**Hand-over note: small boat trailer, after the visit to the dealer group**

The customer runs a group of boat dealers. They want a small boat trailer to sell with open boats of 3.7 to 4.3 m. The owner tows, launches and recovers alone, often on rough tracks and steep ramps. They expect to take 1,000 a year.

**What it carries**
- Up to 500 kg of boat, motor and gear, spread along the hull's supports.
- Hulls from flat-bottomed to an 18 degree vee. Bows stand at least 500 mm above the supports.
- The stern is lashed down on each side with a 50 mm strap, pulling up to 2.5 kN.

**Recovery**
- The owner must draw the boat up against 3.5 kN with no more than 250 N of hand force.
- If he lets go, the boat must not run back.

**What it must fit**
- A 47.6 mm (1-7/8 in) hitch ball. If that coupling lets go, the vehicle must still hold the trailer.
- The vehicle's 12 V four-way flat plug, feeding tail, stop, turn, side marker and licence plate lights.
- The wheels that the dealers stock: 4.80-8 tyres, 420 mm across, five studs on a 114.3 mm circle.

**Limits**
- At most 4.8 m long and 2.1 m wide without the boat, for the dealers' yards.
- At most 150 kg empty, so that one person can move it.
- At least 60 mm of upward wheel travel from the empty standing height.

**Surroundings**
It is backed into fresh and salt water until the hubs are under, and it stands outdoors all year. The hull should ride low, so that it floats off in shallow water.

**Our side**
We are a small steel fabrication shop. This volume will not pay for strip dies, and we have no line for making wheels, bearings or lamps.

**Design reasoning**

## What 500 kg and a ramp ask for

With about 135 kg of trailer the gross is 635 kg, or 3.1 kN per wheel if the ball carries nothing. Spread along the supports, 500 kg (4.9 kN) lies 255 mm ahead of the axle and puts 4.9 × 255 / 3342 = 0.37 kN on the ball. The empty trailer adds about 0.3 kN. I design the tongue for 1 kN. Road shocks I take as twice the standing load.

For recovery I take a 4 kN winch load, above the 3.5 kN asked. The program likewise lists 5.6 kN on the bunks; the sums here use the 4.9 kN asked.

## Keeping the hull low and the axle short of bending

| Choice | Alternative | Why it loses |
|---|---|---|
| Wheels outside the rails | Wheels under the rails | The tyre's top reaches 494 mm at full bump. The rails' undersides, now at 319, would rise 175 mm, and the hull with them |
| Springs under the axle | Springs over it | Axle, two plates and leaves add 50.8 + 8 + 19.5 = 78 mm of height |
| Two side rails, springs 1270 apart | One central spine, springs 200 apart | The axle's lever grows from 179 to 714 mm: 3.1 kN × 714 = 2.2 kN·m, about 335 MPa at its holes. A shock takes that past the 355 MPa yield |
| Tongue held at nose and front cross member | Held at the nose only | 1 kN at the ball is 1.73 kN·m at the first bolt: 10.3 kN over bolts 168 apart, 1.9 kN over 914 |
| Two carpeted bunks | Keel rollers | Flat hulls have no keel to roll on, and five rollers would press with 1 kN each |
| One gear stage, 4 to 1 | Drum on the crank's shaft | 3.5 kN × 53 / 240 = 773 N on a full drum |

## Frame and tongue

The rails are 38 × 76 × 2.5 tube, bent 43 degrees into a nose at a 275 mm radius. The tongue, 51 × 76 × 4, slides between them with 1.2 mm each side. Two M10 bolts clamp its roof to the nose plate through sleeves, so they do not crush the tube. At 1 kN on the ball it sees about 123 MPa at the front bolt's holes.

Its rear end forks over the front cross member. An M8 bolt clamps both prongs to a bush welded behind that member, with shims to fill the gap. The member stays undrilled where it bends most. It carries 1.7 kN from each upright and 1.3 kN from the tongue: 1.03 kN·m at mid-span. With a 4.8 mm wall that is 160 MPa; with 2.5 mm it would be about 250 MPa, and a shock would pass yield.

## Matching the hull

Each bunk stands on two slotted uprights, clamped to the cross members by U-bolts. They slide sideways and in height. The bunk pivots 21 degrees each way before it meets an upright's corner, and a second bolt in an arc slot locks it.

## Axle and hubs under water

The axle is 51 mm square tube, 84 MPa at the spring holes (3.1 kN × 179 mm). The spindles, turned from 44 mm square bar, are welded in at its mouths and plug-welded through its sides. At the inner bearing's shoulder a spindle is 27 mm thick and sees 3.1 kN × 49 mm, or 80 MPa. A 3 mm fillet there eases the corner and clears the bearing's 3.5 mm one.

Grease enters at the spindle's tip, leaves between seal and inner bearing, and returns outward through both bearings. The spring's front eye locates the axle; its tail slides on a renewable pad.

## Winch, stand and bow stop

A 12-tooth pinion drives a 48-tooth gear on the drum, with a 240 mm crank. A 12-tooth ratchet holds every 30 degrees. The strap runs under a roller, so it passes below the bow stop.

The post leans forward. A 4 kN pull acts 452 mm above the brace's joint: 1.81 kN·m, 222 MPa in 60 × 40 × 4 tube. The brace lifts with 4 × 626 / 131 = 19 kN. I take 20 kN for its foot, a 15 mm bar on two M10 bolts. The seat bolts on at three heights, and the stand at three places along the tongue.

## Wires and lashing

The wires run inside tongue and rails to lamps on arms behind the wheels. Open pockets outside the rails take the stern straps.

## Materials and processes at 1,000 a year

Laser, saw and brake suit this number.

| Pieces | Material | Process | What it asks of the shape |
|---|---|---|---|
| Rails | S355 | Bend, mitre, drill, weld, hot-dip | Wide bend; vents and drains |
| Tongue, cross members, axle tube, lamp arms, post | S355 | Saw, drill, mill where notched, hot-dip | Stock sections; round notch corners |
| Hangers, hanger plates, uprights, pockets | S235 | Laser, brake where bent, hot-dip | Thickness-sized bend radii |
| Nose plate, winch seat, seat packers | S355 | Laser, brake the seat, hot-dip | Seat drilled after bending, as its holes lie near the bends |
| Spindles | S355 | Turn square bar, weld | Seats masked from zinc |
| Fenders | DC01, 1.5 mm | Laser blank, press, pierce, hot-dip | 20 mm corners |
| Hubs | Cast iron | Sand-cast, turn, paint | Stock on the seats |
| Pinion, ratchet, pawl | 16MnCr5 | Laser, case-harden, plate | Flat profiles |
| Drum gear | Wear steel, 450 HB | Laser, weld to barrel, plate | Flat profile |
| Winch frame, crank | S355 | Laser, brake the frame, plate | Bush seats reamed in line |
| Bunks | Treated pine, felt | Saw, wrap, staple | Felt turned under |
| Bow stop | EPDM | Mould | Cored from below |
| Licence bracket | PP | Injection-mould | Thin ribs with draft |

Bought: coupler, chains, quick links, springs (340 kg each), bearings, seals, wheels, lamps, harness plug, strap, bronze bushes and fasteners.

## Order of assembly

1. Weld the frame and galvanise it. Do the same with the tongue and its chain bracket, the axle, the stand, the winch seat and the fenders.
2. Fit the rails' front wire grommets while the nose is open. Slide in the tongue, bolt the nose, then shim and bolt the fork.
3. Bolt on the hangers; lift in the axle with its springs.
4. Fit uprights, hubs, fenders and wheels; pull in the wires, then fit lamps and bunks.
5. Fit coupler, chains, stand, and seat with roller and stop.
6. Build the winch on the bench and bolt it to the seat.

## Check against the brief

| Target | Verdict |
|---|---|
| 500 kg | Missed. With the load evenly spread, the front cross member sees 160 MPa standing. The pine bunks overhang the front uprights by 665 mm and see 11 MPa there, 22 in a shock: too near ungraded pine's strength, so their grade or thickness is to be settled. A centre further forward loads the cross member more, as below. Road shocks to be tested |
| 18 degree vee | Met: 21 degrees, and with the bunks as drawn the keel passes about 30 mm above the nose's bolts |
| Bow 500 mm up | Met: at its lowest setting the stop spans 395 to 460 mm above the bunks |
| Lashing, 2.5 kN | Met standing: 17 MPa in the pocket. Both straps also press the boat onto its bunks, which with 500 kg would put about 270 MPa into a rear cross member of 2.5 mm, and a shock would bring that near yield. It has the front one's 4.8 mm wall: 270 × 160 / 250 = 173 MPa, for 3 kg more. Road shocks to be tested |
| 3.5 kN at 250 N | Met before friction: the strap's anchor sets the coil off centre, so the force peaks on a full drum, at 3500 × 53 / 960 = 193 N before friction, about 225 N with it by guess. The strap's bend under the roller adds drag, so the force is to be measured, and a larger drum gear fitted if it passes 250 N. First turn: up to about 135 N before friction. A 36-tooth drum gear would allow a shorter and lower winch frame, but its peak would be 225 × 48 / 36 = 300 N |
| No running back | Missed when paying out: the pawl is then flicked out and holds nothing, so the winch needs a brake that holds by itself, still to be worked out. With the pawl engaged, a tooth catches within 30 degrees |
| Ball, plug, wheels | Met: 48 mm socket, four-way plug, five studs on 114.3 |
| Held if the coupling fails | Reach met by two crossed chains of about 630 mm. Their class 1 covers 907 kg, against 635 gross; the strength of their bracket and bolts is still to be worked out and pull-tested. A loop 400 mm ahead of the ball and 100 mm aside is √(524² + 133² + 70²) = 545 mm from its chain's bolt; chains of 485 mm would suit only loops near the ball. There, up to 365 mm is spare: a quick link, to be packed with each chain and as strong, but not in the model yet, gathers it beside the bolt in two folds. They hang 365 / 4 = 91 mm below bolts that are 283 mm up, and so clear the road |
| Lights | All provided on the one plug; to be tested |
| 4.8 × 2.1 m | Met: 4.27 × 1.82 m, or about 4.4 m long with the crank turned forward |
| 150 kg | About 135 kg estimated; to be weighed |
| 60 mm travel | Met: 74 mm from empty, until a U-bolt meets the rail. A load uses up part of it |
| Water, outdoors | Zinc on frame, stand and winch, except the masked bearing and bush seats; it needs rinsing after salt water. The winch and the bolts are only thinly plated, which salt soon uses up: they need a more lasting coat. The bunks' tops lie 525 mm above the road; the depth for floating off is to be tried. Life to be tested |

Weak spots I accept or hand on:
- The axle is far aft. A 200 kg boat of 4 m, with its centre 2.2 m behind the bow, puts 24% of its weight on the ball; a tenth is usual. Moving the stand back 325 mm gives 14%, but the transom then overhangs the bunks by 0.43 m. At 500 kg, 24% would put 1.5 kN on the ball, above the 1 kN I design for, and about 285 MPa into the front cross member before any shock. The full load therefore needs its centre about 2.7 m behind the bow stop, or 2.4 m with the stand moved back. A 3.7 m boat hardly allows that, yet an axle fixed 255 mm farther forward would take an evenly spread load's weight off the ball. So the axle, with its fenders, must shift along the rails to suit each boat, and the front cross member grow stronger; how much is to be worked out, with enough ball weight left against sway.
- Lamp centres are 357 mm above the road. US rules ask for 381, so they must be raised before sale there. The tail lamps' arms would then stand above the rails, and the front markers would meet the stand's foot, so new seats for both are to be worked out.
- The crank's grip passes the bow stop at only 21 mm, so I do not lengthen the crank to save hand force. A hand can be crushed there: the seat must carry the stop farther from the winch, by what a gloved fist needs. As the seat leans, that also lifts the stop by half as much and loads its arms more, so distance, height and arms are to be worked out together.
- Bunk height has a gap: -11 to 19 mm in the upper slots, 51 to 81 mm in the lower. Whether any hull needs a height between is still to be asked of the dealers; if so, the slots must change.

## Not yet safe to winch or tow

The model that follows has none of the changes still asked for above: the winch's brake, the shifting axle, the stronger front cross member, the bunks' settled grade or thickness, the stop farther from the winch, the quick links, the lasting coat on winch and bolts, and the raised lamps. All hold up its release, except the raised lamps, which hold up only US sales. The 150 kg limit leaves 15 kg for them.

design.py (build123d, millimetres) builds the pieces and their assembly, and ends with product, the parts list, where each made piece names the folder of its shop programs. Its other words: bodies: what moves as one, the first standing still; joins: how the copies of a body hold; joints: a tree, each at 0 in the pose drawn; stops: copies that meet at the end of a range; couples: gears, screws, belts and cables; followers: pushed along until they touch; rolls: how it runs on the floor; springs: their two ends; cables: drawn only; order: each copy with the way it comes from, and how far; show: about six seconds of the product at work; stands: false if it is held, hung or bolted down; mounted: what a wall, door or bench holds; along: threaded on before the wire is fixed; in_place: wound, tied or threaded where it sits; carries: the load of its use; yearly: how many are made in a year; spec: the ratings, loads, sizes and flows of such a product; tolerances: datums, sizes and fits that matter, by piece. Part 1 of 3:

FILE: design.py
"""Galvanised bunk trailer for a boat of 3.7 to 4.3 m. x runs aft from the hitch ball; the left side is -y."""
from math import acos, asin, atan2, cos, degrees, dist, hypot, pi, radians, sin, tan

from build123d import *


SIDES = (-1, 1)
UP, DOWN, AFT, FORE, LEFT, RIGHT = (0, 0, 1), (0, 0, -1), (1, 0, 0), (-1, 0, 0), (0, -1, 0), (0, 1, 0)
THIN, THICK, PLATE, HEAVY = 3, 4, 6, 8  # sheet and plate
HALF_INCH = IN / 2
CLEAR = {6: 6.6, 8: 9, 10: 11, HALF_INCH: 13.5}  # clearance holes, ISO 273
ISO = {6: (10, 4, 5.2, 7), 8: (13, 5.3, 6.8, 9.2), 10: (16, 6.4, 8.4, 11.4), HALF_INCH: (19.05, 7.9, 11.1, 15.1)}  # flats, head, nut, lock nut

# Frame. Tubes are width, height, wall and corner radius
RAIL, CROSS, TONGUE, AXLE = (38.1, 76.2, 2.5, 5), (25.4, 50.8, 2.5, 5), (50.8, 76.2, 4, 7), (50.8, 50.8, 3.2, 6)
HEAVY_CROSS = (*CROSS[:2], 4.8, 7)  # both cross members; the lamp arms are of the thinner tube
TOP, END, RAIL_Y = 395, 4230, 668
MID, BOTTOM = TOP - RAIL[1] / 2, TOP - RAIL[1]
INNER, OUTER = RAIL_Y - RAIL[0] / 2, RAIL_Y + RAIL[0] / 2
BEND_X, BEND_R, NOSE_ANGLE, NOSE_SPARE = 2532, 275, 43, 34
MITRE_Y, PACKER = TONGUE[0] / 2 + 1.2, 2  # room beside and under the galvanised tongue, to slide it in
NOSE_LEG = (RAIL_Y - BEND_R * (1 - cos(radians(NOSE_ANGLE))) - MITRE_Y) / sin(radians(NOSE_ANGLE))
MITRE_X = BEND_X - BEND_R * sin(radians(NOSE_ANGLE)) - NOSE_LEG * cos(radians(NOSE_ANGLE))
NOSE_X = MITRE_X - RAIL[0] / 2 / sin(radians(NOSE_ANGLE))
NOSE_L, NOSE_VENTS, NOSE_BOLTS = 225, (58, 186), (24, 192)
CROSS_X = (2625, 4135)
TONGUE_BOLTS = [NOSE_X + x for x in NOSE_BOLTS]
VENT, LEAD_HOLE, ZINC_HOLE, TONGUE_LEAD, RAIL_LEAD = 8, 10, 12, NOSE_X + 140, 190  # the wires cross to the rails between the nose plates
CRUSH_D, FENDER_CRUSH_D, CRUSH_PLAY = 16, 14, 0.5  # sleeves through which bolts clamp a tube
ZINC_Z, TONGUE_SLEEVE_L = (CROSS[1] - ZINC_HOLE) / 2 - CROSS[2], TONGUE[1] - TONGUE[2] + PACKER + THIN + 2
KEYHOLE_Y, KEYHOLE, KEYHOLE_SLOT, KEYHOLE_DROP = (542, 598), 16, 8, 16
POCKET_DEPTH, POCKET_HOLES = 46, 41
FRONT_POCKET, REAR_POCKET = (2968, 46, 28, 135), (4009, 70, 24, 24)  # x, width, flange ahead and behind

# Tongue, coupler and chain
TONGUE_X, TONGUE_END = 78, CROSS_X[0] + 35
NOTCH_L, NOTCH_H, NOTCH_R = 50, CROSS[1] + 1.4, 5.5
FORK_BUSH_D, FORK_BORE, FORK_SHIM = 16, 10, 2  # the shims are picked to fill the fork, so that its bolt clamps both prongs to the bush
FORK_BUSH_L = TONGUE[1] - 2 * TONGUE[2] - FORK_SHIM
FORK_X = CROSS_X[0] + (CROSS[0] + FORK_BUSH_D) / 2  # the fork's bolt passes behind the cross member, which stays undrilled
BALL_D, BALL_Z, COUPLER_BOLTS = 47.6, TOP - 24, (104, 164)  # 1-7/8 in hitch ball, SAE J684 class 1
COUPLER_W, COUPLER_L, LEVER_PIVOT = TONGUE[0] + 2 * THIN, 190, (40, 0, 52)
SKID_X, SKID_DROP, SKID_FOOT, SKID_L, SKID_W, SKID_GAP = 109, 72, 40, 84, 45, 1.6
BOSS_D, BOSS_L, BOSS_TAP = 25, 60, 20  # each chain has its own bolt, in one end of a boss above the skid's sole
CHAIN_AT = (SKID_X + (PLATE + BOSS_D) / 2, 0, BOTTOM - SKID_DROP / 2)
END_LINK, CHAIN_LINK, CHAIN_LINKS, HOOK_LOOPS = (6, 30, 11), (5, 24, 9), 20, ((7, 40, 14), (7, 64, 18))  # wire, inside length and width
CHAIN_LIES = {-1: ((165, -70), (25, -560)), 1: ((95, 50), (-249, -318))}  # where each chain meets the road, and where it heads
MARKER_X, MARKER_LEAD, LEAD_BOSS, GLAND_X, PLUG_AT = 252, 22, 7, 92, (-20, -155, 6)
MARKER, MARKER_RIM, MARKER_BASE, LENS_T = (78, 60, 18), 6, 10, 1.5
MARKER_TAPS = [((MARKER_X, side * TONGUE[0] / 2, 0), (0, -side, 0), 5, TONGUE[2]) for side in SIDES]  # M5: a lamp's screw goes in from outside, under its lens

# Winch stand, in the axes of its seat: x up the seat, z up the post
LEAN = 31
SEAT = Pos(25, 0, TOP + 493) * Rot(0, -LEAN, 0)
POST, POST_L, POST_FORKS = (40, 60, 4, 8), 720, (150, 130)  # its front and rear walls end on the tongue, which its sides straddle
POST_D, POST_W, FORK_W = POST[0], POST[1], POST[1] - 2 * POST[2]
POST_HOLE_X, POST_HOLES, POST_BOLTS = POST_D / 2, (-27, -85, -145), (-604, -660)  # the seat bolts on at any of the upper three
STATIONS = (0, 325, 650)  # the stand bolts on at any of these
BRACE_X, BRACE_W, BRACE_TAB, BRACE_BOLT_X, BRACE_BOLT_Y = 236, 45, 30, 220, 12
FOOT_L, FOOT_W, FOOT_T = 52, 60, 15
BRACE_H = SEAT.position.Z - TOP - (BRACE_X - SEAT.position.X + PLATE / 2 / cos(radians(LEAN))) / tan(radians(LEAN))
STOP_H, STOP_X, STOP_TOP, STOP_BOLT, STOP_BORE = 76, 308, 12, 27, CRUSH_D - 0.5
SEAT_IN, SEAT_D, SEAT_R, SEAT_ENDS, SEAT_WEB = POST_W + 2 * HEAVY + 1, 40, 8, (-8, 354), (POST_D + 0.5, 240)
SEAT_W, ARM_TOP, HEEL_Z, PACKER_L = SEAT_IN + 2 * THICK, -SEAT_R - THICK - 2, -62, 56
# The strap runs from the top of the drum down between the seat's arms, and under a roller that keeps it off the bow stop
ROLLER_AT, ROLLER_D, ROLLER_BORE, ROLLER_L, ROLLER_EAR = (291, -46), 30, CRUSH_D + 0.5, SEAT_IN - 1.5, 14
SEAT_BOLTS = (POST_HOLE_X, POST_HOLES[0]), (STOP_X + STOP_BOLT, POST_HOLES[0]), ROLLER_AT

# Winch, in axes of its own. Its gears
WINCH_X, WINCH_L, WINCH_IN, WINCH_BOLTS = 50, 156, 39, ((26, -20), (26, 20), (114, 0))
WINCH, CHEEK = SEAT * Pos(WINCH_X, 0, 0), WINCH_IN + THICK
PINION_AT, DRUM_AT, PAWL_AT = (60, 41), (140, 82.25), (27, 55)
MODULE, PINION_TEETH, GEAR_TEETH, SHIFT, BACKLASH = 3, 12, 48, 0.3, 0.6
MESH_ANGLE = degrees(atan2(DRUM_AT[1] - PINION_AT[1], DRUM_AT[0] - PINION_AT[0]))
CRANK_ANGLE, CRANK_L, CRANK_Z, CRANK_SQUARE = MESH_ANGLE - 75, 240, 58, 12
SHAFT_HEX, SHAFT_D, BUSH_D, BUSH_IN, BUSH_OUT, END_PLAY = 17, 16, 20, CHEEK - 6, CHEEK + 2, 0.5
SHAFT_JOURNAL, SHOULDER, SHAFT_ENDS = SHAFT_D - 0.1, BUSH_IN - END_PLAY, (-50, 82)
CLIP_D, CLIP_GROOVE, CLIP_Z = 15.2, 1.1, BUSH_OUT + END_PLAY  # groove for DIN 471
CRANK_THREAD, CRANK_RELIEF = 10, (7.7, CRANK_Z + HEAVY - 0.3, 2.65)  # M10; the relief's diameter, place and width
RATCHET_TEETH, RATCHET_TIP, RATCHET_ROOT, RATCHET_Z = 12, 21, 17, SHOULDER - PLATE
BARREL_D, BARREL_BORE, BARREL_L, SLEEVE_D, SLEEVE_BORE = 22, 16.2, 2 * (WINCH_IN - END_PLAY), 16, 10.2
FLANGE_D, FLANGE_T, FLANGE_Z = 118, 2, (-27, 26)
DRUM_D, DRUM_W = 45, FLANGE_Z[1] - FLANGE_Z[0] - FLANGE_T
STRAP_W, STRAP_T, STRAP_TURNS, PIN_D, PIN_HEAD = 50, 0.8, 19, 12, (13, 8)
STRAP_PIN = (DRUM_D + PIN_D) / 2 + 1  # the strap's loop lies on the barrel, which bears the turns wound over it; this is also the first turn's radius
PAWL_D, PAWL_BORE, PAWL_COLLAR, PAWL_BUSH_Z, PAWL_HEAD = 12, 8.2, (24, 2), RATCHET_Z - 0.3, (19, 2.5)
OVER_CENTRE, NEUTRAL, EYE_R, ANCHOR_R = 50, 75, 28, 32  # turned past OVER_CENTRE, the pawl stays out, with its heel on the anchor pin
PAWL_EYE, ANCHOR_AT = Vector(0, EYE_R).rotate(Axis.Z, -OVER_CENTRE), Vector(PAWL_AT) - Vector(0, ANCHOR_R)
SPRING_WIRE, SPRING_D, SPRING_PIN = 0.9, 7, 5
SPRING_Z = PAWL_BUSH_Z - PAWL_HEAD[1] - 0.5 - SPRING_D / 2  # as near the pawl as its bolt's flat head allows, so that it doesn't cock it
ANCHOR_HOLES = [((ANCHOR_AT.X, side * CHEEK, ANCHOR_AT.Y), (0, -side, 0), SPRING_PIN, THICK) for side in SIDES]
SPRING_ENDS = Vector(PAWL_AT) + PAWL_EYE, ANCHOR_AT
SPRING_L = dist(*SPRING_ENDS) - SPRING_PIN

# Bunks
BUNK_L, BUNK_W, BUNK_H, BUNK_Y, BUNK_Z, CARPET, HEM = 2280, 89, 38, 285, TOP + 89, 3, 19  # 2 x 4 timber
BUNK_X = END - CARPET - BUNK_L / 2
UPRIGHT_W, UPRIGHT_D, UPRIGHT_Z, UPRIGHT_SLOTS, SLOT_L = 50, 28, (-124, 120), (27, -35, -97), 40
PIVOT_DROP, LOCK_DROP, LOCK_SWING, BRACKET_W, LAG_X, PILOT_D, PILOT_DEPTH = 37, 26, 24, 45, (28, 60), 3.6, 30
FACES = [(CROSS_X[0] - CROSS[0] / 2, -1), (CROSS_X[1] + CROSS[0] / 2, 1)]  # where the uprights lie, and the way they face
U_ROD, U_SPAN, U_RADIUS, U_THREAD, BUNK_U_REACH, AXLE_U_REACH = 10, 62, 10, 24, 46, 96

# Running gear
AXLE_X, AXLE_Z, AXLE_L, WHEEL_Y, SPRING_Y = 3342, 210, 1448, 814, 635
STUB, STUB_R, PLUG_WELD, PLUG_Y = 44, 3, 14, AXLE_L / 2 - 40  # bright square bar, welded all round at the tube's mouth and through a hole in each side
STUB_CORNER, TUBE_Z = round(STUB / 2 / cos(pi / 4)), AXLE_Z + STUB / 2 + AXLE[2] - AXLE[1] / 2  # the tube's roof lies on the spindles' stubs
HANGER_X, HANGER_L, HANGER_IN, HANGER_D, HANGER_BOLTS, HANGER_PIN = 290, 165, 46, 56, 65, (21, -33)
HANGER_Z, KEEPER_D = BOTTOM - THICK, 20
PAD_W, PAD_T, PAD_SINK, SUNK_HEAD = 35, 10, 24, 22.4  # flat bar; its countersinks take ISO 10642 M10 heads below the face
PAD_GRIP = PAD_T - (PAD_SINK - SUNK_HEAD) / 2
EYE_D, CENTRE_HEAD = 17.5, (12.7, 6.4)  # stock 1-3/4 in spring: 11/16 in eye, bushed for a 1/2 in bolt, and the head of its 5/16 in centre bolt
LEAF_W, LEAF_T, LEAF_HALVES = 44.5, 6.5, (400, 225, 140)  # three leaves
LEAF_Z = TUBE_Z - AXLE[1] / 2 - THICK
LEAF_EYE = Vector(-HANGER_X - HANGER_PIN[0], HANGER_Z + HANGER_PIN[1] - LEAF_Z)
TIE_Z, U_BOLT_Y = LEAF_Z - len(LEAF_HALVES) * LEAF_T, 28
# Hub and spindle: z runs outward from the wheel's seat
BEARING_BORE, CUP_D, BEARING_W, BEARING_Z = 26.99, 50.29, 14.2, (-49, 31)  # L44649 cone, L44610 cup
CONE_R, ROOT_R = 3.5, 3  # the L44649 cone's back corner, and the fillet that it clears at the spindle's shoulder
HUB_STOCK, HUB_Z, HUB_FLANGE, HUB_BORE, HUB_SEAT, STUD_CIRCLE, STUD_HOLE = 2.5, (-64, 40), (140, 12), 44, CUP_D - 0.08, 114.3, 13.5  # five on 4.5 in
SEAL_D, CONE_SEAT, THREAD_D, THREAD_PITCH = 38.1, BEARING_BORE - 0.02, IN, IN / 14  # thread 1-14 UNS
SPINDLE_Z, LAND_Z, RELIEF_Z, RELIEF_W, RELIEF_D = (-150, 53), -72, 29.5, 4.15, 22.6
GREASE_D, GREASE_DEPTH, GREASE_OUT, GREASE_Z, NIPPLE = 9, 108, 4, -52.3, (10, 1, 8)  # M10 x 1, 8 deep
COTTER_AT, COTTER_HOLE = (0, 7.6, 45), 3.5

# Fenders and lamps
FENDER_R, FENDER_W, FENDER_T, FENDER_LIP, FENDER_CORNER = 325, 220, 1.5, 45, 20
FENDER_Z, FENDER_END, FENDER_BOLTS, FENDER_BOLT_Z = TOP - 200, 120, (234, 336), 16
FENDER_PLATE = (216, 376)
LAMP_Y, ARM_L, LAMP_STUDS, GROMMET_HOLE = 757, 140, 50.8, 20  # tail lamp studs 2 in apart
LAMP_SECTIONS, LAMP_SIDE = ((0, 86, 76), (66, 120, 104)), 72
LICENCE_T, LICENCE_HOLES, LICENCE_TOP = 3, 178, 20  # licence plate holes 7 in apart
RIB_T, RIB_H, RIB_SPAN, RIB_BAY = 1.8, 10, 64, 30

LOW, HIGH = (Align.CENTER, Align.CENTER, Align.MIN), (Align.CENTER, Align.CENTER, Align.MAX)


def at(point, way):
    """A place whose z points along way."""
    return Plane(point, z_dir=way).location


def polar(r, angle):
    return r * cos(radians(angle)), r * sin(radians(angle))


def tube(w, h, wall, r):
    with BuildSketch() as section:
        RectangleRounded(w, h, r)
        RectangleRounded(w - 2 * wall, h - 2 * wall, r - wall, mode=Mode.SUBTRACT)
    return section.sketch


def folded(t, *points, r=None):
    """The section of sheet whose middle runs through the points; r is the inside radius, one thickness if left out."""
    with BuildSketch() as section:
        for side in (Side.LEFT, Side.RIGHT):
            with BuildLine():
                FilletPolyline(*points, radius=(r or t) + t / 2)
                offset(amount=t / 2, side=side)
            make_face()
    return section.sketch


def channel(t, w, depth, r=None):
    """Back on the x axis, legs toward +y."""
    return folded(t, ((t - w) / 2, depth), ((t - w) / 2, t / 2), ((w - t) / 2, t / 2), ((w - t) / 2, depth), r=r)


def turned(*points):
    """A solid about z from its outline of (radius, z)."""
    with BuildPart() as solid:
        with BuildSketch(Plane.XZ):
            Polygon(*points, align=None)
        revolve(axis=Axis.Z)
    return solid.part


def ring(outer, inner, length):
    return turned((inner / 2, 0), (outer / 2, 0), (outer / 2, length), (inner / 2, length))


def drills(holes):
    """What drills take away; a hole is its mouth, its direction, its diameter and its depth."""
    with BuildPart() as cutters:
        for mouth, way, d, depth in holes:
            with Locations(at(mouth, way)):
                Cylinder(d / 2, depth, align=LOW)
    return cutters.part


def nose_vents(side):
    """From the tip of the nose; they lie over the middle of a rail."""
    return [(x, side * (MITRE_Y + tan(radians(NOSE_ANGLE)) * (x + NOSE_X - MITRE_X))) for x in NOSE_VENTS]


def rail_vents(side):
    return [(x + NOSE_X - END, y - side * RAIL_Y) for x, y in nose_vents(side)] + [(x - END, 0) for x in CROSS_X]


def rail_lead(side):
    """Where the wires enter a rail: on its inner wall, with z pointing out of it."""
    way = Vector(polar(1, side * (NOSE_ANGLE - 90)))
    return at(Vector(MITRE_X, side * MITRE_Y, MID) + Vector(polar(RAIL_LEAD, side * NOSE_ANGLE)) + way * RAIL[0] / 2, way)


def rail_holes(side):
    y, wall, inward, lead = side * RAIL[0] / 2, RAIL[2], (0, -side, 0), rail_lead(side)
    fender = [(AXLE_X + way * x - END, y, FENDER_BOLT_Z) for x in FENDER_BOLTS for way in SIDES]
    return [*[(mouth, inward, d, depth) for d, depth in ((CLEAR[8], RAIL[0]), (FENDER_CRUSH_D + CRUSH_PLAY, wall)) for mouth in fender],
            *[((x, y, RAIL[1] / 2), DOWN, VENT, RAIL[1]) for x, y in rail_vents(side)],
            ((NOSE_X - END, side * (MITRE_Y - RAIL_Y), 0), (*polar(1, side * (NOSE_ANGLE - 90)), 0), CRUSH_D, wall),
            *[((x - END, -y, way * ZINC_Z), (0, side, 0), ZINC_HOLE, wall) for x in CROSS_X for way in SIDES],  # they vent and drain the cross members
            (lead.position - (END, side * RAIL_Y, MID), -lead.z_axis.direction, LEAD_HOLE, wall),
            ((CROSS_X[1] - END, y, 0), inward, LEAD_HOLE, wall)]  # for wires


def make_rail(side):
    """Origin at its rear end."""
    with BuildPart() as rail:
        with BuildLine():
            straight = Line((0, 0), (BEND_X - END, 0))
            bend = JernArc(straight @ 1, straight % 1, BEND_R, side * NOSE_ANGLE)
            PolarLine(bend @ 1, NOSE_LEG + NOSE_SPARE, direction=bend % 1)
        with BuildSketch(Plane.YZ):
            add(tube(*RAIL))
        sweep()
        add(drills(rail_holes(side)), mode=Mode.SUBTRACT)
        split(bisect_by=Plane((0, side * (MITRE_Y - RAIL_Y), 0), z_dir=(0, side, 0)))
    return rail.part


def make_front_cross_member():
    with BuildPart() as member:
        with BuildSketch(Plane.XZ):
            add(tube(*HEAVY_CROSS))
        extrude(amount=INNER, both=True)
    return member.part


def make_fork_bush():
    return ring(FORK_BUSH_D, FORK_BORE, FORK_BUSH_L)  # welded behind the cross member, it carries the tongue's end


def make_tongue_sleeve():
    # It passes up through the lower plate and the tongue's floor, and clamps the tongue's roof to the nose plate
    return ring(CRUSH_D, CLEAR[10], TONGUE_SLEEVE_L)


def make_coupler_sleeve():
    return ring(CRUSH_D, CLEAR[10], TONGUE[0] - TONGUE[2])


def make_fender_sleeve():
    return ring(FENDER_CRUSH_D, CLEAR[8], RAIL[0] - RAIL[2])


def make_rear_cross_member():
    with BuildPart() as member:
        with BuildSketch(Plane.XZ):
            add(tube(*HEAVY_CROSS))
        extrude(amount=INNER, both=True)
        with BuildSketch(Plane.YZ):
            with Locations([(side * y, KEYHOLE_DROP / 2) for y in KEYHOLE_Y for side in SIDES]):
                Circle(KEYHOLE / 2)
                SlotCenterPoint((0, -KEYHOLE_DROP / 2), (0, 0), KEYHOLE_SLOT)
        extrude(amount=-CROSS[0], mode=Mode.SUBTRACT)
    return member.part


def lamp_arm_holes():
    x, wall = CROSS[0] / 2, CROSS[2]
    return [*[((-x, side * LAMP_STUDS / 2, 0), AFT, GROMMET_HOLE, wall) for side in SIDES],
            *[((x, side * LAMP_STUDS / 2, 0), FORE, CLEAR[6], wall) for side in SIDES], ((x, 0, 0), FORE, LEAD_HOLE, wall)]  # studs and leads


def make_lamp_arm():
    """Origin at the lamp's centre, y outward."""
    with BuildPart() as arm:
        with BuildSketch(Plane.XZ.offset(LAMP_Y - OUTER)):
            add(tube(*CROSS))
        extrude(amount=-ARM_L)
        add(drills(lamp_arm_holes()), mode=Mode.SUBTRACT)
    return arm.part

def make_nose_plate(t=THICK, hole=CLEAR[10]):
    slope, inset = tan(radians(NOSE_ANGLE)), 6
    with BuildPart() as plate:
        with BuildSketch():
            Polygon(*[(x, side * (MITRE_Y - inset + slope * x)) for x, side in ((0, -1), (NOSE_L, -1), (NOSE_L, 1), (0, 1))], align=None)
            fillet(vertices(), THIN)
            with Locations(*nose_vents(-1), *nose_vents(1)):
                Circle(VENT / 2, mode=Mode.SUBTRACT)
            with Locations([(x, 0) for x in NOSE_BOLTS]):
                Circle(hole / 2, mode=Mode.SUBTRACT)
        extrude(amount=t)
    return plate.part


def make_lower_plate():
    return make_nose_plate(THIN, CRUSH_D + 3 * CRUSH_PLAY)


def make_pocket(w, ahead, behind, holes=()):
    """A hat section that stands out toward +y."""
    x, y = (w - THIN) / 2, POCKET_DEPTH - THIN / 2
    with BuildPart() as pocket:
        with BuildSketch():
            add(folded(THIN, (-w / 2 - ahead, THIN / 2), (-x, THIN / 2), (-x, y), (x, y), (x, THIN / 2), (w / 2 + behind, THIN / 2)))
        extrude(amount=RAIL[1] / 2, both=True)
        with Locations(Plane.XZ):
            with Locations((0, POCKET_HOLES / 2), (0, -POCKET_HOLES / 2), *holes):
                Hole(CLEAR[8] / 2)
    return pocket.part


def make_front_pocket():
    """Its long flange carries the fender; holes above and below let it serve either side."""
    return make_pocket(*FRONT_POCKET[1:], [(AXLE_X - x - FRONT_POCKET[0], side * FENDER_BOLT_Z) for x in FENDER_BOLTS for side in SIDES])


def make_rear_pocket():
    return make_pocket(*REAR_POCKET[1:])

def make_plate(length, w, t, holes, r=None):
    """A flat plate; holes are (x, y, diameter)."""
    with BuildPart() as plate:
        with BuildSketch():
            RectangleRounded(length, w, r or t)
            for x, y, d in holes:
                with Locations((x, y)):
                    Circle(d / 2, mode=Mode.SUBTRACT)
        extrude(amount=t)
    return plate.part


def make_fender_plate():
    return make_plate(FENDER_PLATE[1] - FENDER_PLATE[0], RAIL[1], THIN, [(x - sum(FENDER_PLATE) / 2, FENDER_BOLT_Z, CLEAR[8]) for x in FENDER_BOLTS])


def make_nose_packer():
    span = dist(*nose_vents(1))
    return make_plate(span + 30, RAIL[0] - 2 * RAIL[3], PACKER, [(side * span / 2, 0, VENT) for side in SIDES])


def make_wear_pad():
    # The spring's tail slides on it. The rear hanger's two bolts hold it, so that it can be renewed
    with BuildPart() as pad:
        Box(HANGER_L, PAD_W, PAD_T, align=LOW)
        with Locations((0, 0, PAD_T)), GridLocations(2 * HANGER_BOLTS, 0, 2, 1):
            CounterSinkHole(CLEAR[10] / 2, PAD_SINK / 2, counter_sink_angle=90)
    return pad.part


def make_hanger_plate():
    return make_plate(HANGER_L, 2 * (RAIL_Y - SPRING_Y) + 10, THICK, [(side * HANGER_BOLTS, -12, CLEAR[10]) for side in SIDES])


def clamp_plate(t, centre):
    # Four holes for the U-bolts and one for the spring's centre bolt
    return make_plate(U_SPAN + 28, 2 * U_BOLT_Y + 28, t, [(0, 0, centre)] + [(a * U_SPAN / 2, b * U_BOLT_Y, CLEAR[10]) for a in SIDES for b in SIDES])


def make_spring_seat():
    return clamp_plate(THICK, CLEAR[HALF_INCH])


def make_tie_plate():
    return clamp_plate(PLATE, 18)


def make_hanger():
    with BuildPart() as hanger:
        with BuildSketch(Plane.YZ):
            add(channel(THICK, HANGER_IN + 2 * THICK, HANGER_D), rotation=180)
        extrude(amount=HANGER_L / 2, both=True)
        with BuildSketch(Plane.XZ):
            Polygon(*[(side * (HANGER_L / 2 - x), z) for side in SIDES for x, z in ((0, 0), (0, -24), (22, -HANGER_D))[::-side]], align=None)
            with Locations(HANGER_PIN):
                Circle(CLEAR[HALF_INCH] / 2, mode=Mode.SUBTRACT)
        extrude(amount=HANGER_IN, both=True, mode=Mode.INTERSECT)
        with GridLocations(2 * HANGER_BOLTS, 0, 2, 1):
            Hole(CLEAR[10] / 2)
    return hanger.part


def tongue_holes():
    (w, h, wall, _), sleeve = TONGUE, CRUSH_D + CRUSH_PLAY
    post = [(SEAT * Pos(POST_HOLE_X, 0, z)).position for z in POST_BOLTS]
    across = [(p.X + x, p.Z - MID, CLEAR[10]) for x in STATIONS for p in post] + [(x, BALL_Z - MID, CLEAR[10]) for x in COUPLER_BOLTS]
    across += [(MARKER_X + MARKER_LEAD, 0, LEAD_HOLE), (TONGUE_LEAD, 0, LEAD_HOLE)]  # wires
    upright = [(x, 0, CLEAR[10]) for x in TONGUE_BOLTS] + [(FORK_X, 0, CLEAR[8])]
    upright += [(BRACE_BOLT_X + x, side * BRACE_BOLT_Y, CLEAR[10]) for x in STATIONS for side in SIDES]
    return [*[((x, -w / 2, z), RIGHT, d, w) for x, z, d in across], *[((x, y, h / 2), DOWN, d, h) for x, y, d in upright],
            *[((x, w / 2, BALL_Z - MID), LEFT, sleeve, wall) for x in COUPLER_BOLTS], *[((x, 0, -h / 2), UP, sleeve, wall) for x in TONGUE_BOLTS],
            ((GLAND_X, 0, -h / 2), UP, 12.5, wall)]  # sleeves and cable gland


def make_tongue():
    """Origin on its axis, under the ball. Its end forks over the front cross member."""
    with BuildPart() as tongue:
        with BuildSketch(Plane.YZ.offset(TONGUE_X)):
            add(tube(*TONGUE))
        extrude(amount=TONGUE_END - TONGUE_X)
        with BuildSketch(Plane.XZ):
            with Locations((TONGUE_END, 0)):
                RectangleRounded(2 * NOTCH_L, NOTCH_H, NOTCH_R)
        extrude(amount=TONGUE[0], both=True, mode=Mode.SUBTRACT)
        add(drills(tongue_holes() + MARKER_TAPS), mode=Mode.SUBTRACT)
    return tongue.part


def make_chain_bracket():
    with BuildPart() as bracket:
        with BuildSketch(Plane.XZ):
            add(folded(PLATE, (0, 0), (0, -SKID_DROP), (SKID_FOOT, -SKID_DROP), (SKID_L, -SKID_GAP)))
        extrude(amount=SKID_W / 2, both=True)
    return bracket.part


def make_chain_boss():
    with BuildPart() as boss:
        Cylinder(BOSS_D / 2, BOSS_L, align=LOW)
        with Locations(at((0, 0, 0), DOWN), at((0, 0, BOSS_L), UP)):
            CounterBoreHole(8.5 / 2, 10 / 2, BOSS_TAP, BOSS_TAP + 5)  # tapped M10
    return boss.part


def post_holes():
    return [((POST_HOLE_X, -POST_W / 2, z), RIGHT, CLEAR[10], POST_W) for z in POST_HOLES + POST_BOLTS]


def make_post():
    with BuildPart() as post:
        with BuildSketch(Plane.XY.offset(-THICK)):
            with Locations((POST_D / 2, 0)):
                add(tube(*POST))
        extrude(amount=-POST_L)
        for fork, way in zip(POST_FORKS, SIDES):
            with BuildSketch(Plane.YZ.offset(POST_D / 2)):
                with Locations((0, -THICK - POST_L)):
                    RectangleRounded(FORK_W, 2 * fork, NOTCH_R)
            extrude(amount=way * POST_D, mode=Mode.SUBTRACT)
        add(drills(post_holes()), mode=Mode.SUBTRACT)
    return post.part


def make_brace():
    """Origin on the tongue, under the upright leg."""
    with BuildPart() as brace:
        with BuildSketch(Plane.XZ):
            add(folded(PLATE, (0, FOOT_T), (0, BRACE_H), Vector(0, BRACE_H) + Vector(polar(BRACE_TAB, 90 + LEAN))))
        extrude(amount=BRACE_W / 2, both=True)
    return brace.part


def make_brace_foot():
    """Origin between its bolts. At the winch's rated pull the brace lifts with 20 kN, and the foot levers 16 kN onto each bolt."""
    with BuildPart() as foot:
        Box(FOOT_L, FOOT_W, FOOT_T, align=LOW)
        with GridLocations(0, 2 * BRACE_BOLT_Y, 1, 2):
            Hole(CLEAR[10] / 2)
    return foot.part


def make_backing_plate():
    return make_plate(40, 50, HEAVY, [(0, side * BRACE_BOLT_Y, CLEAR[10]) for side in SIDES])


def make_seat_packer():
    # One inside each arm of the seat; the bolt draws them onto the post's sides
    return make_plate(PACKER_L, ARM_TOP - HEEL_Z, HEAVY, [(POST_HOLE_X - PACKER_L / 2, POST_HOLES[0] - (ARM_TOP + HEEL_Z) / 2, CLEAR[10])], r=2)


def make_seat_heel():
    # Welded between the packers, it lies on the post's back and keeps the seat from tipping about its bolt
    return make_plate(SEAT_IN - 2 * HEAVY, -THICK - HEEL_Z, HEAVY, [], r=2)


def seat_holes():
    return [*[((x, -SEAT_W / 2, z), RIGHT, CLEAR[10], SEAT_W) for x, z in SEAT_BOLTS],
            *[((WINCH_X + x, y, 0), DOWN, CLEAR[10], THICK) for x, y in WINCH_BOLTS]]


def make_winch_seat(drilled=True):
    """A channel whose sides run on as arms: ahead round the post, which passes between them, and aft to the roller and the bow stop."""
    (front, tip), (start, end), x, low = SEAT_ENDS, SEAT_WEB, ROLLER_AT[0], ROLLER_AT[1] - ROLLER_EAR
    with BuildPart() as seat:
        with BuildSketch(Plane.YZ.offset(front)):
            add(channel(THICK, SEAT_W, THICK - low, SEAT_R), rotation=180)
        extrude(amount=tip - front)
        with BuildSketch(Plane.XZ):
            Polygon((front, -SEAT_D), (x - 3 * ROLLER_EAR, -SEAT_D), (x - ROLLER_EAR / 2, low), (x + ROLLER_EAR, low), (x + ROLLER_EAR, -SEAT_D), (tip, -SEAT_D),
                    (tip, ARM_TOP), (end, ARM_TOP), (end, THICK), (start, THICK), (start, ARM_TOP), (front, ARM_TOP), align=None)
            fillet(vertices().filter_by_position(Axis.Y, -SEAT_D, ARM_TOP), 1.5)
            fillet(vertices().group_by(Axis.Y)[0], 12)
        extrude(amount=SEAT_W, both=True, mode=Mode.INTERSECT)
        if drilled:
            add(drills(seat_holes()), mode=Mode.SUBTRACT)
    return seat.part


def make_stop_sleeve():
    return ring(CRUSH_D, CLEAR[10], SEAT_IN)  # one in the bow stop, one in the roller


def make_strap_roller():
    return ring(ROLLER_D, ROLLER_BORE, ROLLER_L)


def stop_groove(side, depth):
    """Room for an arm of the seat in the side of the bow stop."""
    with BuildPart() as groove:
        with Locations((0, side * (SEAT_IN + depth) / 2, ARM_TOP - STOP_TOP)):
            Box(SEAT_ENDS[1] - STOP_X, depth, SEAT_D + ARM_TOP, align=(Align.MIN, Align.CENTER, Align.MAX))
    return groove.part


def make_bow_stop():
    """Origin at the top of its stem's end."""
    half = (0, SEAT_W / 2), (54, SEAT_W / 2), (101, 93), (108, 86)
    with BuildPart() as stop:
        with BuildSketch():
            Polygon(*[(x, -y) for x, y in half], (56, 0), *half[::-1], align=None)
            fillet(vertices(), 3)
        extrude(amount=-STOP_H)
        fillet(edges().group_by(Axis.Z)[-1], 2)
        add([stop_groove(side, THICK) for side in SIDES], mode=Mode.SUBTRACT)  # the arms lie in them, so that it cannot swivel
        with BuildSketch(Plane.XY.offset(-STOP_H)):
            with Locations([(STOP_BOLT + side * 17.5, 0) for side in SIDES]):
                SlotOverall(SEAT_IN - 14, 8, rotation=90)  # cored from below
        extrude(amount=STOP_H - 8, taper=1, mode=Mode.SUBTRACT)
        with Locations(at((STOP_BOLT, 0, POST_HOLES[0] - STOP_TOP), (0, 1, 0))):
            Hole(STOP_BORE / 2)
    return stop.part


def make_winch_frame(drilled=True):
    with BuildPart() as frame:
        with BuildSketch(Plane.YZ):
            add(channel(THICK, 2 * CHEEK, 110))
        extrude(amount=WINCH_L)
        with BuildSketch(Plane.XZ):
            Polygon((0, 0), (WINCH_L, 0), (WINCH_L, 100), (14, 85), (0, 18), align=None)
            fillet(vertices().sort_by(Axis.Y)[2:], 10)
            for centre, d in ((PINION_AT, BUSH_D if drilled else BUSH_D - 2), (DRUM_AT, SLEEVE_BORE), (PAWL_AT, PAWL_BORE)):
                with Locations(centre):
                    Circle(d / 2, mode=Mode.SUBTRACT)
        extrude(amount=2 * WINCH_IN, both=True, mode=Mode.INTERSECT)
        with BuildSketch():
            with Locations(*WINCH_BOLTS):
                RectangleRounded(CLEAR[10], CLEAR[10], 0.6)  # the bolts' square necks lie in them, so that their heads need no spanner
        extrude(amount=THICK, mode=Mode.SUBTRACT)
        if drilled:
            add(drills(ANCHOR_HOLES), mode=Mode.SUBTRACT)
    return frame.part


def teeth(count, shift):
    """A 20 degree involute gear with a tooth on the x axis; each flank is one arc."""
    pressure, pitch = radians(20), MODULE * count / 2
    base, root, tip = pitch * cos(pressure), pitch - MODULE * (1.25 - shift), pitch + MODULE * (1 + shift)
    half = (MODULE * (pi / 2 + 2 * shift * tan(pressure)) - BACKLASH / 2) / (2 * pitch) + tan(pressure) - pressure
    flank = [(r, degrees(half - tan(acos(base / r)) + acos(base / r))) for r in (base, (base + tip) / 2, tip)]
    up, down = ([polar(r, way * angle) for r, angle in flank] for way in SIDES)
    with BuildSketch() as tooth:
        with BuildLine():
            ThreePointArc(*up)
            Line(up[2], down[2])
            ThreePointArc(*down)
            Polyline(down[0], (root - 1, down[0][1]), (root - 1, up[0][1]), up[0])
        make_face()
    with BuildSketch() as wheel:
        Circle(root)
        with PolarLocations(0, count):
            add(tooth.sketch)
    return wheel.sketch


def hexagon_hole():
    with BuildSketch() as hole:
        RegularPolygon(SHAFT_HEX / 2 + 0.1, 6, major_radius=False)
        fillet(vertices(), 0.6)
    return hole.sketch


def make_pinion():
    with BuildPart() as pinion:
        with BuildSketch():
            add(teeth(PINION_TEETH, SHIFT))
            add(hexagon_hole(), mode=Mode.SUBTRACT)
        extrude(amount=HEAVY)
    return pinion.part


def make_drum_gear():
    with BuildPart() as gear:
        with BuildSketch():
            add(teeth(GEAR_TEETH, -SHIFT))
            Circle(BARREL_D / 2 + 0.1, mode=Mode.SUBTRACT)
            with Locations((STRAP_PIN, 0)):
                Circle(PIN_HEAD[0] / 2 + 0.4, mode=Mode.SUBTRACT)  # takes the head of the strap's screw
        extrude(amount=HEAVY)
    return gear.part


def make_drum_flange():
    with BuildPart() as flange:
        with BuildSketch():
            Circle(FLANGE_D / 2)
            Circle(BARREL_D / 2 + 0.1, mode=Mode.SUBTRACT)
            with Locations((STRAP_PIN, 0)):
                Circle(CLEAR[8] / 2, mode=Mode.SUBTRACT)
        extrude(amount=FLANGE_T)
    return flange.part


def barrel_outlines():
    """Each turned end (radius, z), from its tip to the shoulder on which a flange lies."""
    r, shoulders = BARREL_D / 2, (FLANGE_Z[0] + FLANGE_T, FLANGE_Z[1])
    return [[(r - 0.5, way * BARREL_L / 2), (r, way * (BARREL_L / 2 - 0.5)), (r, z), (DRUM_D / 2, z)] for way, z in zip(SIDES, shoulders)]


def make_drum_barrel():
    """The strap winds on its middle, and the flanges are welded to its ends from outside."""
    far, near = barrel_outlines()
    return turned((BARREL_BORE / 2, -BARREL_L / 2), *far, *near[::-1], (BARREL_BORE / 2, BARREL_L / 2))


def make_drum_sleeve():
    return ring(SLEEVE_D, SLEEVE_BORE, 2 * WINCH_IN)


def make_strap_sleeve():
    return ring(PIN_D, CLEAR[8], DRUM_W)


def make_shaft_spacer():
    return ring(23, 20, RATCHET_Z + SHOULDER - HEAVY)


def make_spring_sleeve():
    return ring(KEEPER_D, KEEPER_D - 6, HANGER_IN - 0.4)  # on the rear bolt, it catches the spring's tail on rebound


def make_ratchet():
    with BuildPart() as ratchet:
        with BuildSketch():
            Polygon(*[polar(r, 360 * k / RATCHET_TEETH) for k in range(RATCHET_TEETH) for r in (RATCHET_TIP, RATCHET_ROOT)], align=None)
            fillet(vertices().filter_by(lambda v: hypot(v.X, v.Y) < RATCHET_ROOT + 1), 0.6)
            add(hexagon_hole(), mode=Mode.SUBTRACT)
        extrude(amount=PLATE)
    return ratchet.part


def make_pawl(eye=True):
    """Origin at its pivot. The tooth pushes inside the pivot, which draws the nose in."""
    wheel, face, edge = Vector(PINION_AT) - Vector(PAWL_AT), CRANK_ANGLE + 150, -SPRING_PIN / 2
    nose = [wheel + Vector(polar(r, face + 0.2)) for r in (RATCHET_ROOT + 0.15, RATCHET_TIP + 3)]
    heel = [Vector(u, v).rotate(Axis.Z, 270 - NEUTRAL) for u, v in ((ANCHOR_R + 6, edge - 8), (ANCHOR_R + 6, edge), (14, edge))]
    with BuildPart() as pawl:
        with BuildSketch():
            Polygon((-8, -11.5), (8, -11.5), (13.5, 3.5), *nose, (26, 28), (19, 31), (19, 45), (11, 45), (5, 24), (-12, 9), *heel, align=None)
            fillet(vertices().filter_by(lambda v: v.X < 20 or v.Y > 20), 3)
            fillet(vertices().filter_by(lambda v: v.X > 27 and v.Y < 12), 0.7)
            Circle(PAWL_D / 2 + 0.2, mode=Mode.SUBTRACT)
        extrude(amount=PLATE)
        if eye:
            with Locations(PAWL_EYE):
                Hole(SPRING_PIN / 2)
    return pawl.part


def pawl_bush_outline():
    """From the journal's end to the face that is bolted to the cheek."""
    r, (collar, t), length = PAWL_D / 2, PAWL_COLLAR, WINCH_IN - PAWL_BUSH_Z
    return [(r, 0), (r, length - t), (collar / 2, length - t), (collar / 2, length)]


def make_pawl_bush():
    outline = pawl_bush_outline()
    return turned((PAWL_BORE / 2, 0), *outline, (PAWL_BORE / 2, outline[-1][1]))


def make_pawl_spring():
    return ring(SPRING_D, SPRING_D - 2 * SPRING_WIRE, SPRING_L)


def shaft_outlines():
    """Each turned end (radius, z), from its tip to the hexagon."""
    r, corner, thread, (far, near) = SHAFT_JOURNAL / 2, SHAFT_HEX / 2 / cos(pi / 6) + 0.1, CRANK_THREAD / 2, SHAFT_ENDS
    return ([(r - 0.5, far), (r, far + 0.5), (r, -SHOULDER), (corner, -SHOULDER)],
            [(thread - 1, near), (thread, near - 1), (thread, CRANK_RELIEF[1]), (r, CRANK_RELIEF[1]), (r, SHOULDER), (corner, SHOULDER)])


def make_winch_shaft():
    far, near = shaft_outlines()
    with BuildPart() as shaft:
        with BuildSketch():
            RegularPolygon(SHAFT_HEX / 2, 6, major_radius=False)
        extrude(amount=SHAFT_ENDS[1], both=True)
        add(turned((0, SHAFT_ENDS[0]), *far, *near[::-1], (0, SHAFT_ENDS[1])), mode=Mode.INTERSECT)
        for d, z, width in ((CLIP_D, CLIP_Z, CLIP_GROOVE), (CLIP_D, -CLIP_Z - CLIP_GROOVE, CLIP_GROOVE), CRANK_RELIEF):
            with Locations((0, 0, z)):
                add(ring(SHAFT_HEX, d, width), mode=Mode.SUBTRACT)
        with BuildSketch(Plane.XY.offset(CRANK_Z)):
            Circle(SHAFT_D)
            Rectangle(CRANK_SQUARE, CRANK_SQUARE, mode=Mode.SUBTRACT)
        extrude(amount=HEAVY, mode=Mode.SUBTRACT)
    return shaft.part


def make_crank(handle_thread=8):
    with BuildPart() as crank:
        with BuildSketch():
            SlotCenterPoint((CRANK_L / 2, 0), (0, 0), 28)
            RectangleRounded(CRANK_SQUARE + 0.3, CRANK_SQUARE + 0.3, 0.8, mode=Mode.SUBTRACT)
            if handle_thread:
                with Locations((CRANK_L, 0)):
                    Circle(handle_thread / 2, mode=Mode.SUBTRACT)
        extrude(amount=HEAVY)
    return crank.part

def make_upright():
    """Origin on the cross member's face, legs toward +x."""
    with BuildPart() as upright:
        with BuildSketch(Plane.XY.offset(UPRIGHT_Z[0])):
            add(channel(THIN, UPRIGHT_W, UPRIGHT_D), rotation=-90)
        extrude(amount=UPRIGHT_Z[1] - UPRIGHT_Z[0])
        with BuildSketch(Plane.YZ):
            with Locations([(0, z) for z in UPRIGHT_SLOTS]):
                SlotOverall(SLOT_L, CLEAR[10], rotation=90)
            with Locations((0, BUNK_Z - PIVOT_DROP - MID)):
                with Locations((0, 0), (0, -LOCK_DROP)):  # the bunk's pivot, and the bolt that locks its tilt
                    Circle(CLEAR[10] / 2)
        extrude(amount=THIN, mode=Mode.SUBTRACT)
    return upright.part


def make_bunk_bracket():
    """Origin at its pivot."""
    with BuildPart() as bracket:
        with BuildSketch(Plane.XZ):
            add(folded(THIN, (-THIN / 2, -LOCK_DROP - 14), (-THIN / 2, PIVOT_DROP - THIN / 2), (-LAG_X[1] - 14, PIVOT_DROP - THIN / 2)))
        extrude(amount=BRACKET_W / 2, both=True)
        with BuildSketch(Plane.YZ):
            Circle(CLEAR[10] / 2)
            with BuildLine(mode=Mode.PRIVATE) as swing:
                CenterArc((0, 0), LOCK_DROP, 270 - LOCK_SWING, 2 * LOCK_SWING)
            SlotArc(swing.wire(), CLEAR[10])
        extrude(amount=-THIN, mode=Mode.SUBTRACT)
        with Locations([(-x, 0) for x in LAG_X]):
            Hole(CLEAR[6] / 2)
    return bracket.part

def make_bunk():
    with BuildPart() as bunk:
        with BuildSketch(Plane.YZ):
            RectangleRounded(BUNK_W, BUNK_H, CARPET, align=(Align.CENTER, Align.MIN))
        extrude(amount=BUNK_L / 2, both=True)
        with Locations([at((x - way * lag - BUNK_X, 0, 0), (0, 0, -1)) for x, way in FACES for lag in LAG_X]):
            Cylinder(PILOT_D / 2, PILOT_DEPTH, align=HIGH, mode=Mode.SUBTRACT)  # pilot holes
    return bunk.part


def make_carpet():
    # It is turned under along both sides and both ends
    def hems(width):
        x, low, high = (width + CARPET) / 2, -CARPET / 2, BUNK_H + CARPET / 2
        return [folded(CARPET, *[(side * u, z) for u, z in ((x - HEM, low), (x, low), (x, high), (x - 10, high))]) for side in SIDES]

    length, width = BUNK_L - 2 * CARPET, BUNK_W - 2 * CARPET
    with BuildPart() as carpet:
        with Locations((0, 0, BUNK_H)):
            Box(length, width, CARPET, align=LOW)
        with BuildSketch(Plane.XZ):
            add(hems(BUNK_L))
        extrude(amount=width / 2 - 0.5, both=True)
        with GridLocations(0, BUNK_W, 1, 2):
            Box(2 * BUNK_L, 2 * HEM, 2 * CARPET, mode=Mode.SUBTRACT)
        with BuildSketch(Plane.YZ):
            add(hems(BUNK_W))
        extrude(amount=length / 2 - 0.5, both=True)
    return carpet.part


def make_u_bolt(reach):
    """Square bend round a 50.8 tube; the bow lies on z = 0 and the legs reach down from it."""
    with BuildPart() as bolt:
        with BuildLine(Plane.XZ):
            FilletPolyline((-U_SPAN / 2, -reach), (-U_SPAN / 2, U_ROD / 2), (U_SPAN / 2, U_ROD / 2), (U_SPAN / 2, -reach), radius=U_RADIUS)
        with BuildSketch(Plane.XY.offset(-reach)):
            with Locations((-U_SPAN / 2, 0)):
                Circle(U_ROD / 2)
        sweep()
    return bolt.part


def make_bunk_u_bolt():
    return make_u_bolt(BUNK_U_REACH)


def make_axle_u_bolt():
    return make_u_bolt(AXLE_U_REACH)


def axle_holes():
    """Under each spring for the head of its centre bolt, vents above these, a drain in the middle, and the plug welds' holes."""
    w, h, wall, _ = AXLE
    return [((0, 0, -h / 2), UP, ZINC_HOLE, wall), *[hole for side in SIDES for hole in (
        ((0, side * SPRING_Y, -h / 2), UP, PLUG_WELD, wall), ((0, side * SPRING_Y, h / 2), DOWN, ZINC_HOLE, wall), ((-w / 2, side * PLUG_Y, 0), AFT, PLUG_WELD, w))]]


def make_axle_tube():
    with BuildPart() as axle:
        with BuildSketch(Plane.XZ):
            add(tube(*AXLE))
        extrude(amount=AXLE_L / 2, both=True)  # it runs on over both springs
        add(drills(axle_holes()), mode=Mode.SUBTRACT)
    return axle.part


def spindle_outline():
    """The turned outline (radius, z), from the tip inward."""
    tip, thread, seat, seal = SPINDLE_Z[1], THREAD_D / 2, CONE_SEAT / 2, SEAL_D / 2
    return [(thread - 1.5, tip), (thread, tip - 1.5), (thread, RELIEF_Z), (seat, RELIEF_Z - 2), (seat, BEARING_Z[0]),
            (seal - 0.4, BEARING_Z[0]), (seal, BEARING_Z[0] - 1), (seal, LAND_Z), (STUB_CORNER, LAND_Z - 8)]


def make_spindle():
    with BuildPart() as spindle:
        with BuildSketch(Plane.XY.offset(SPINDLE_Z[0])):
            RectangleRounded(STUB, STUB, STUB_R)
        extrude(amount=SPINDLE_Z[1] - SPINDLE_Z[0])
        add(turned((0, SPINDLE_Z[1]), *spindle_outline(), (STUB_CORNER, SPINDLE_Z[0]), (0, SPINDLE_Z[0])), mode=Mode.INTERSECT)
        fillet(edges().filter_by_position(Axis.Z, BEARING_Z[0] - 0.1, BEARING_Z[0] + 0.1).sort_by(SortBy.RADIUS)[0], ROOT_R)
        with Locations((0, 0, RELIEF_Z)):
            add(ring(2 * THREAD_D, RELIEF_D, RELIEF_W), mode=Mode.SUBTRACT)
        with Locations((0, 0, SPINDLE_Z[1])):
            CounterBoreHole(GREASE_D / 2, NIPPLE[0] / 2, NIPPLE[2], GREASE_DEPTH)
        with Locations(at((0, 0, GREASE_Z), (1, 0, 0))):
            Cylinder(GREASE_OUT / 2, SEAL_D, align=LOW, mode=Mode.SUBTRACT)
        with Locations(at(COTTER_AT, (1, 0, 0))):
            Hole(COTTER_HOLE / 2)
    return spindle.part


def hub_outline():
    """The outside (radius, z), from the inner end outward."""
    r, t = HUB_FLANGE[0] / 2, HUB_FLANGE[1]
    return [(32, HUB_Z[0]), (37, -t - 7), (42, -t - HUB_STOCK), (42, -t), (r, -t), (r, 0), (32, 0), (32, HUB_Z[1])]


def make_hub():
    seats = BEARING_Z[0] + BEARING_W, BEARING_Z[1] - BEARING_W
    with BuildPart() as hub:
        add(turned((HUB_BORE / 2, HUB_Z[0]), *hub_outline(), (HUB_BORE / 2, HUB_Z[1])))
        for end, seat, way in zip(HUB_Z, seats, SIDES):  # seats of cups, seal and cap
            with Locations(at((0, 0, end), (0, 0, way))):
                CounterSinkHole(HUB_SEAT / 2, HUB_SEAT / 2 + 0.5, abs(end - seat), 90)
        with PolarLocations(STUD_CIRCLE / 2, 5):
            Hole(STUD_HOLE / 2)
    return hub.part


def fender_form(inset):
    """The solid that the fender's skin covers, inset from its outside; the axis is y."""
    with BuildPart() as form:
        Cylinder(FENDER_R - inset, FENDER_W - 2 * inset, rotation=(90, 0, -90))
        fillet(edges().filter_by(GeomType.CIRCLE), FENDER_CORNER - inset)
    return form.part


def make_fender():
    with BuildPart() as fender:
        add(fender_form(0))
        add(fender_form(FENDER_T), mode=Mode.SUBTRACT)
        with Locations(Plane.XZ):
            Hole(FENDER_R - FENDER_LIP)
        split(bisect_by=Plane.XY.offset(FENDER_END))
        with Locations([at((way * FENDER_BOLTS[0], 0, MID + FENDER_BOLT_Z - FENDER_Z), (0, -1, 0)) for way in SIDES]):
            Cylinder(CLEAR[8] / 2, FENDER_W, align=LOW, mode=Mode.SUBTRACT)
    return fender.part


def make_licence_bracket():
    """Origin at the lamp's centre."""
    with BuildPart() as bracket:
        with BuildSketch():
            Polygon((-42, LICENCE_TOP), (-42, -40), (-36, -102), (36, -102), (42, -40), (42, LICENCE_TOP), align=None)
            with Locations((0, -113)):
                Rectangle(LICENCE_HOLES + 36, 22)
            fillet(vertices(), 5)
            with Locations((0, -113)), GridLocations(LICENCE_HOLES, 0, 2, 1):
                SlotOverall(20, 7, mode=Mode.SUBTRACT)
            with GridLocations(LAMP_STUDS, 0, 2, 1):
                Circle(CLEAR[6] / 2, mode=Mode.SUBTRACT)
            Circle(LEAD_HOLE / 2, mode=Mode.SUBTRACT)
        extrude(amount=LICENCE_T)
        with BuildSketch() as ribs:  # they stiffen the neck, below the lamp's arm: a row of bays, and a rib down each side
            with Locations((0, -28)):
                Rectangle(RIB_SPAN + 2 * RIB_T, 72, align=(Align.CENTER, Align.MAX))
                with Locations((0, -RIB_T)), GridLocations((RIB_SPAN + RIB_T) / 3, 0, 3, 1):
                    RectangleRounded((RIB_SPAN - 2 * RIB_T) / 3, RIB_BAY, 2, align=(Align.CENTER, Align.MAX), mode=Mode.SUBTRACT)
                with Locations((0, -RIB_BAY - 2 * RIB_T)):
                    RectangleRounded(RIB_SPAN, 72, 2, align=(Align.CENTER, Align.MAX), mode=Mode.SUBTRACT)
        extrude(amount=-RIB_H, taper=1)
        fillet([e for e in edges().filter_by_position(Axis.Z, -0.1, 0.1) if e.distance_to(ribs.sketch) < 0.1], 0.8)
    return bracket.part


# Bought parts


def hexagon(flats, height, bore=0):
    with BuildPart() as solid:
        with BuildSketch():
            RegularPolygon(flats / 2, 6, major_radius=False)
        extrude(amount=height)
        r, edge = flats / 2, flats / 16
        add(turned((bore / 2, 0), (r, 0), (1.2 * r, 1.3 * edge), (1.2 * r, height - 1.3 * edge), (r, height), (bore / 2, height)), mode=Mode.INTERSECT)
    return solid.part


def make_bolt(d, length):
    with BuildPart() as bolt:
        add(hexagon(*ISO[d][:2]))
        Cylinder(d / 2, length, align=HIGH)
    return bolt.part


def make_cup_bolt(d, length):
    with BuildPart() as bolt:
        add(turned((0, -length), (d / 2, -length), (d / 2, 0), (1.1 * d, 0), (1.1 * d, d / 2), (0, d / 2)))
        fillet(edges().group_by(Axis.Z)[-1], 0.45 * d)
        Box(d + 0.2, d + 0.2, 3.6, align=HIGH)
    return bolt.part


def make_nut(d):
    flats, _, body, height = ISO[d]
    with BuildPart() as nut:
        add(hexagon(flats, body, d))
        add(turned((d / 2, body), (0.47 * flats, body), (0.4 * flats, height), (d / 2, height)))
    return nut.part


def make_clip():
    with BuildPart() as clip:
        add(ring(19.6, CLIP_D, 1))
        with Locations((9.7, 0)):
            Box(3.8, 9, 1, align=LOW)
        Box(20, 1.5, 4, align=(Align.MIN, Align.CENTER, Align.CENTER), mode=Mode.SUBTRACT)
    return clip.part


def make_spring_pin(length):
    r, neck, ridge = SPRING_PIN / 2, 1.4, 0.015
    return turned((0, -2.8), (r, -2.8), (r, -0.8), (neck, -0.8), (neck, 0.8), (r, 0.8), (r, 8), (r + ridge, 9), (r + ridge, length - 2.8), (0, length - 2.8))


def make_grommet(hole, bore, wall):
    r = hole / 2
    return turned((bore / 2, -2), (r + 2.5, -2), (r + 2.5, 0), (r, 0), (r, wall), (r + 1, wall), (r, wall + 1.5), (bore / 2, wall + 1.5))


def make_gland():
    with BuildPart() as gland:
        add(hexagon(15, 3.5, 6.5))
        add(turned((3.25, -8), (6, -8), (6, 5.5), (8.4, 5.5), (8.4, 16), (6, 22), (3.25, 22)))
    return gland.part


def make_staple():
    with BuildPart() as staple:
        Box(12, 1.2, 13, align=LOW)
        with Locations((0, 0, 1)):
            Box(10, 1.2, 13, align=LOW, mode=Mode.SUBTRACT)
    return staple.part
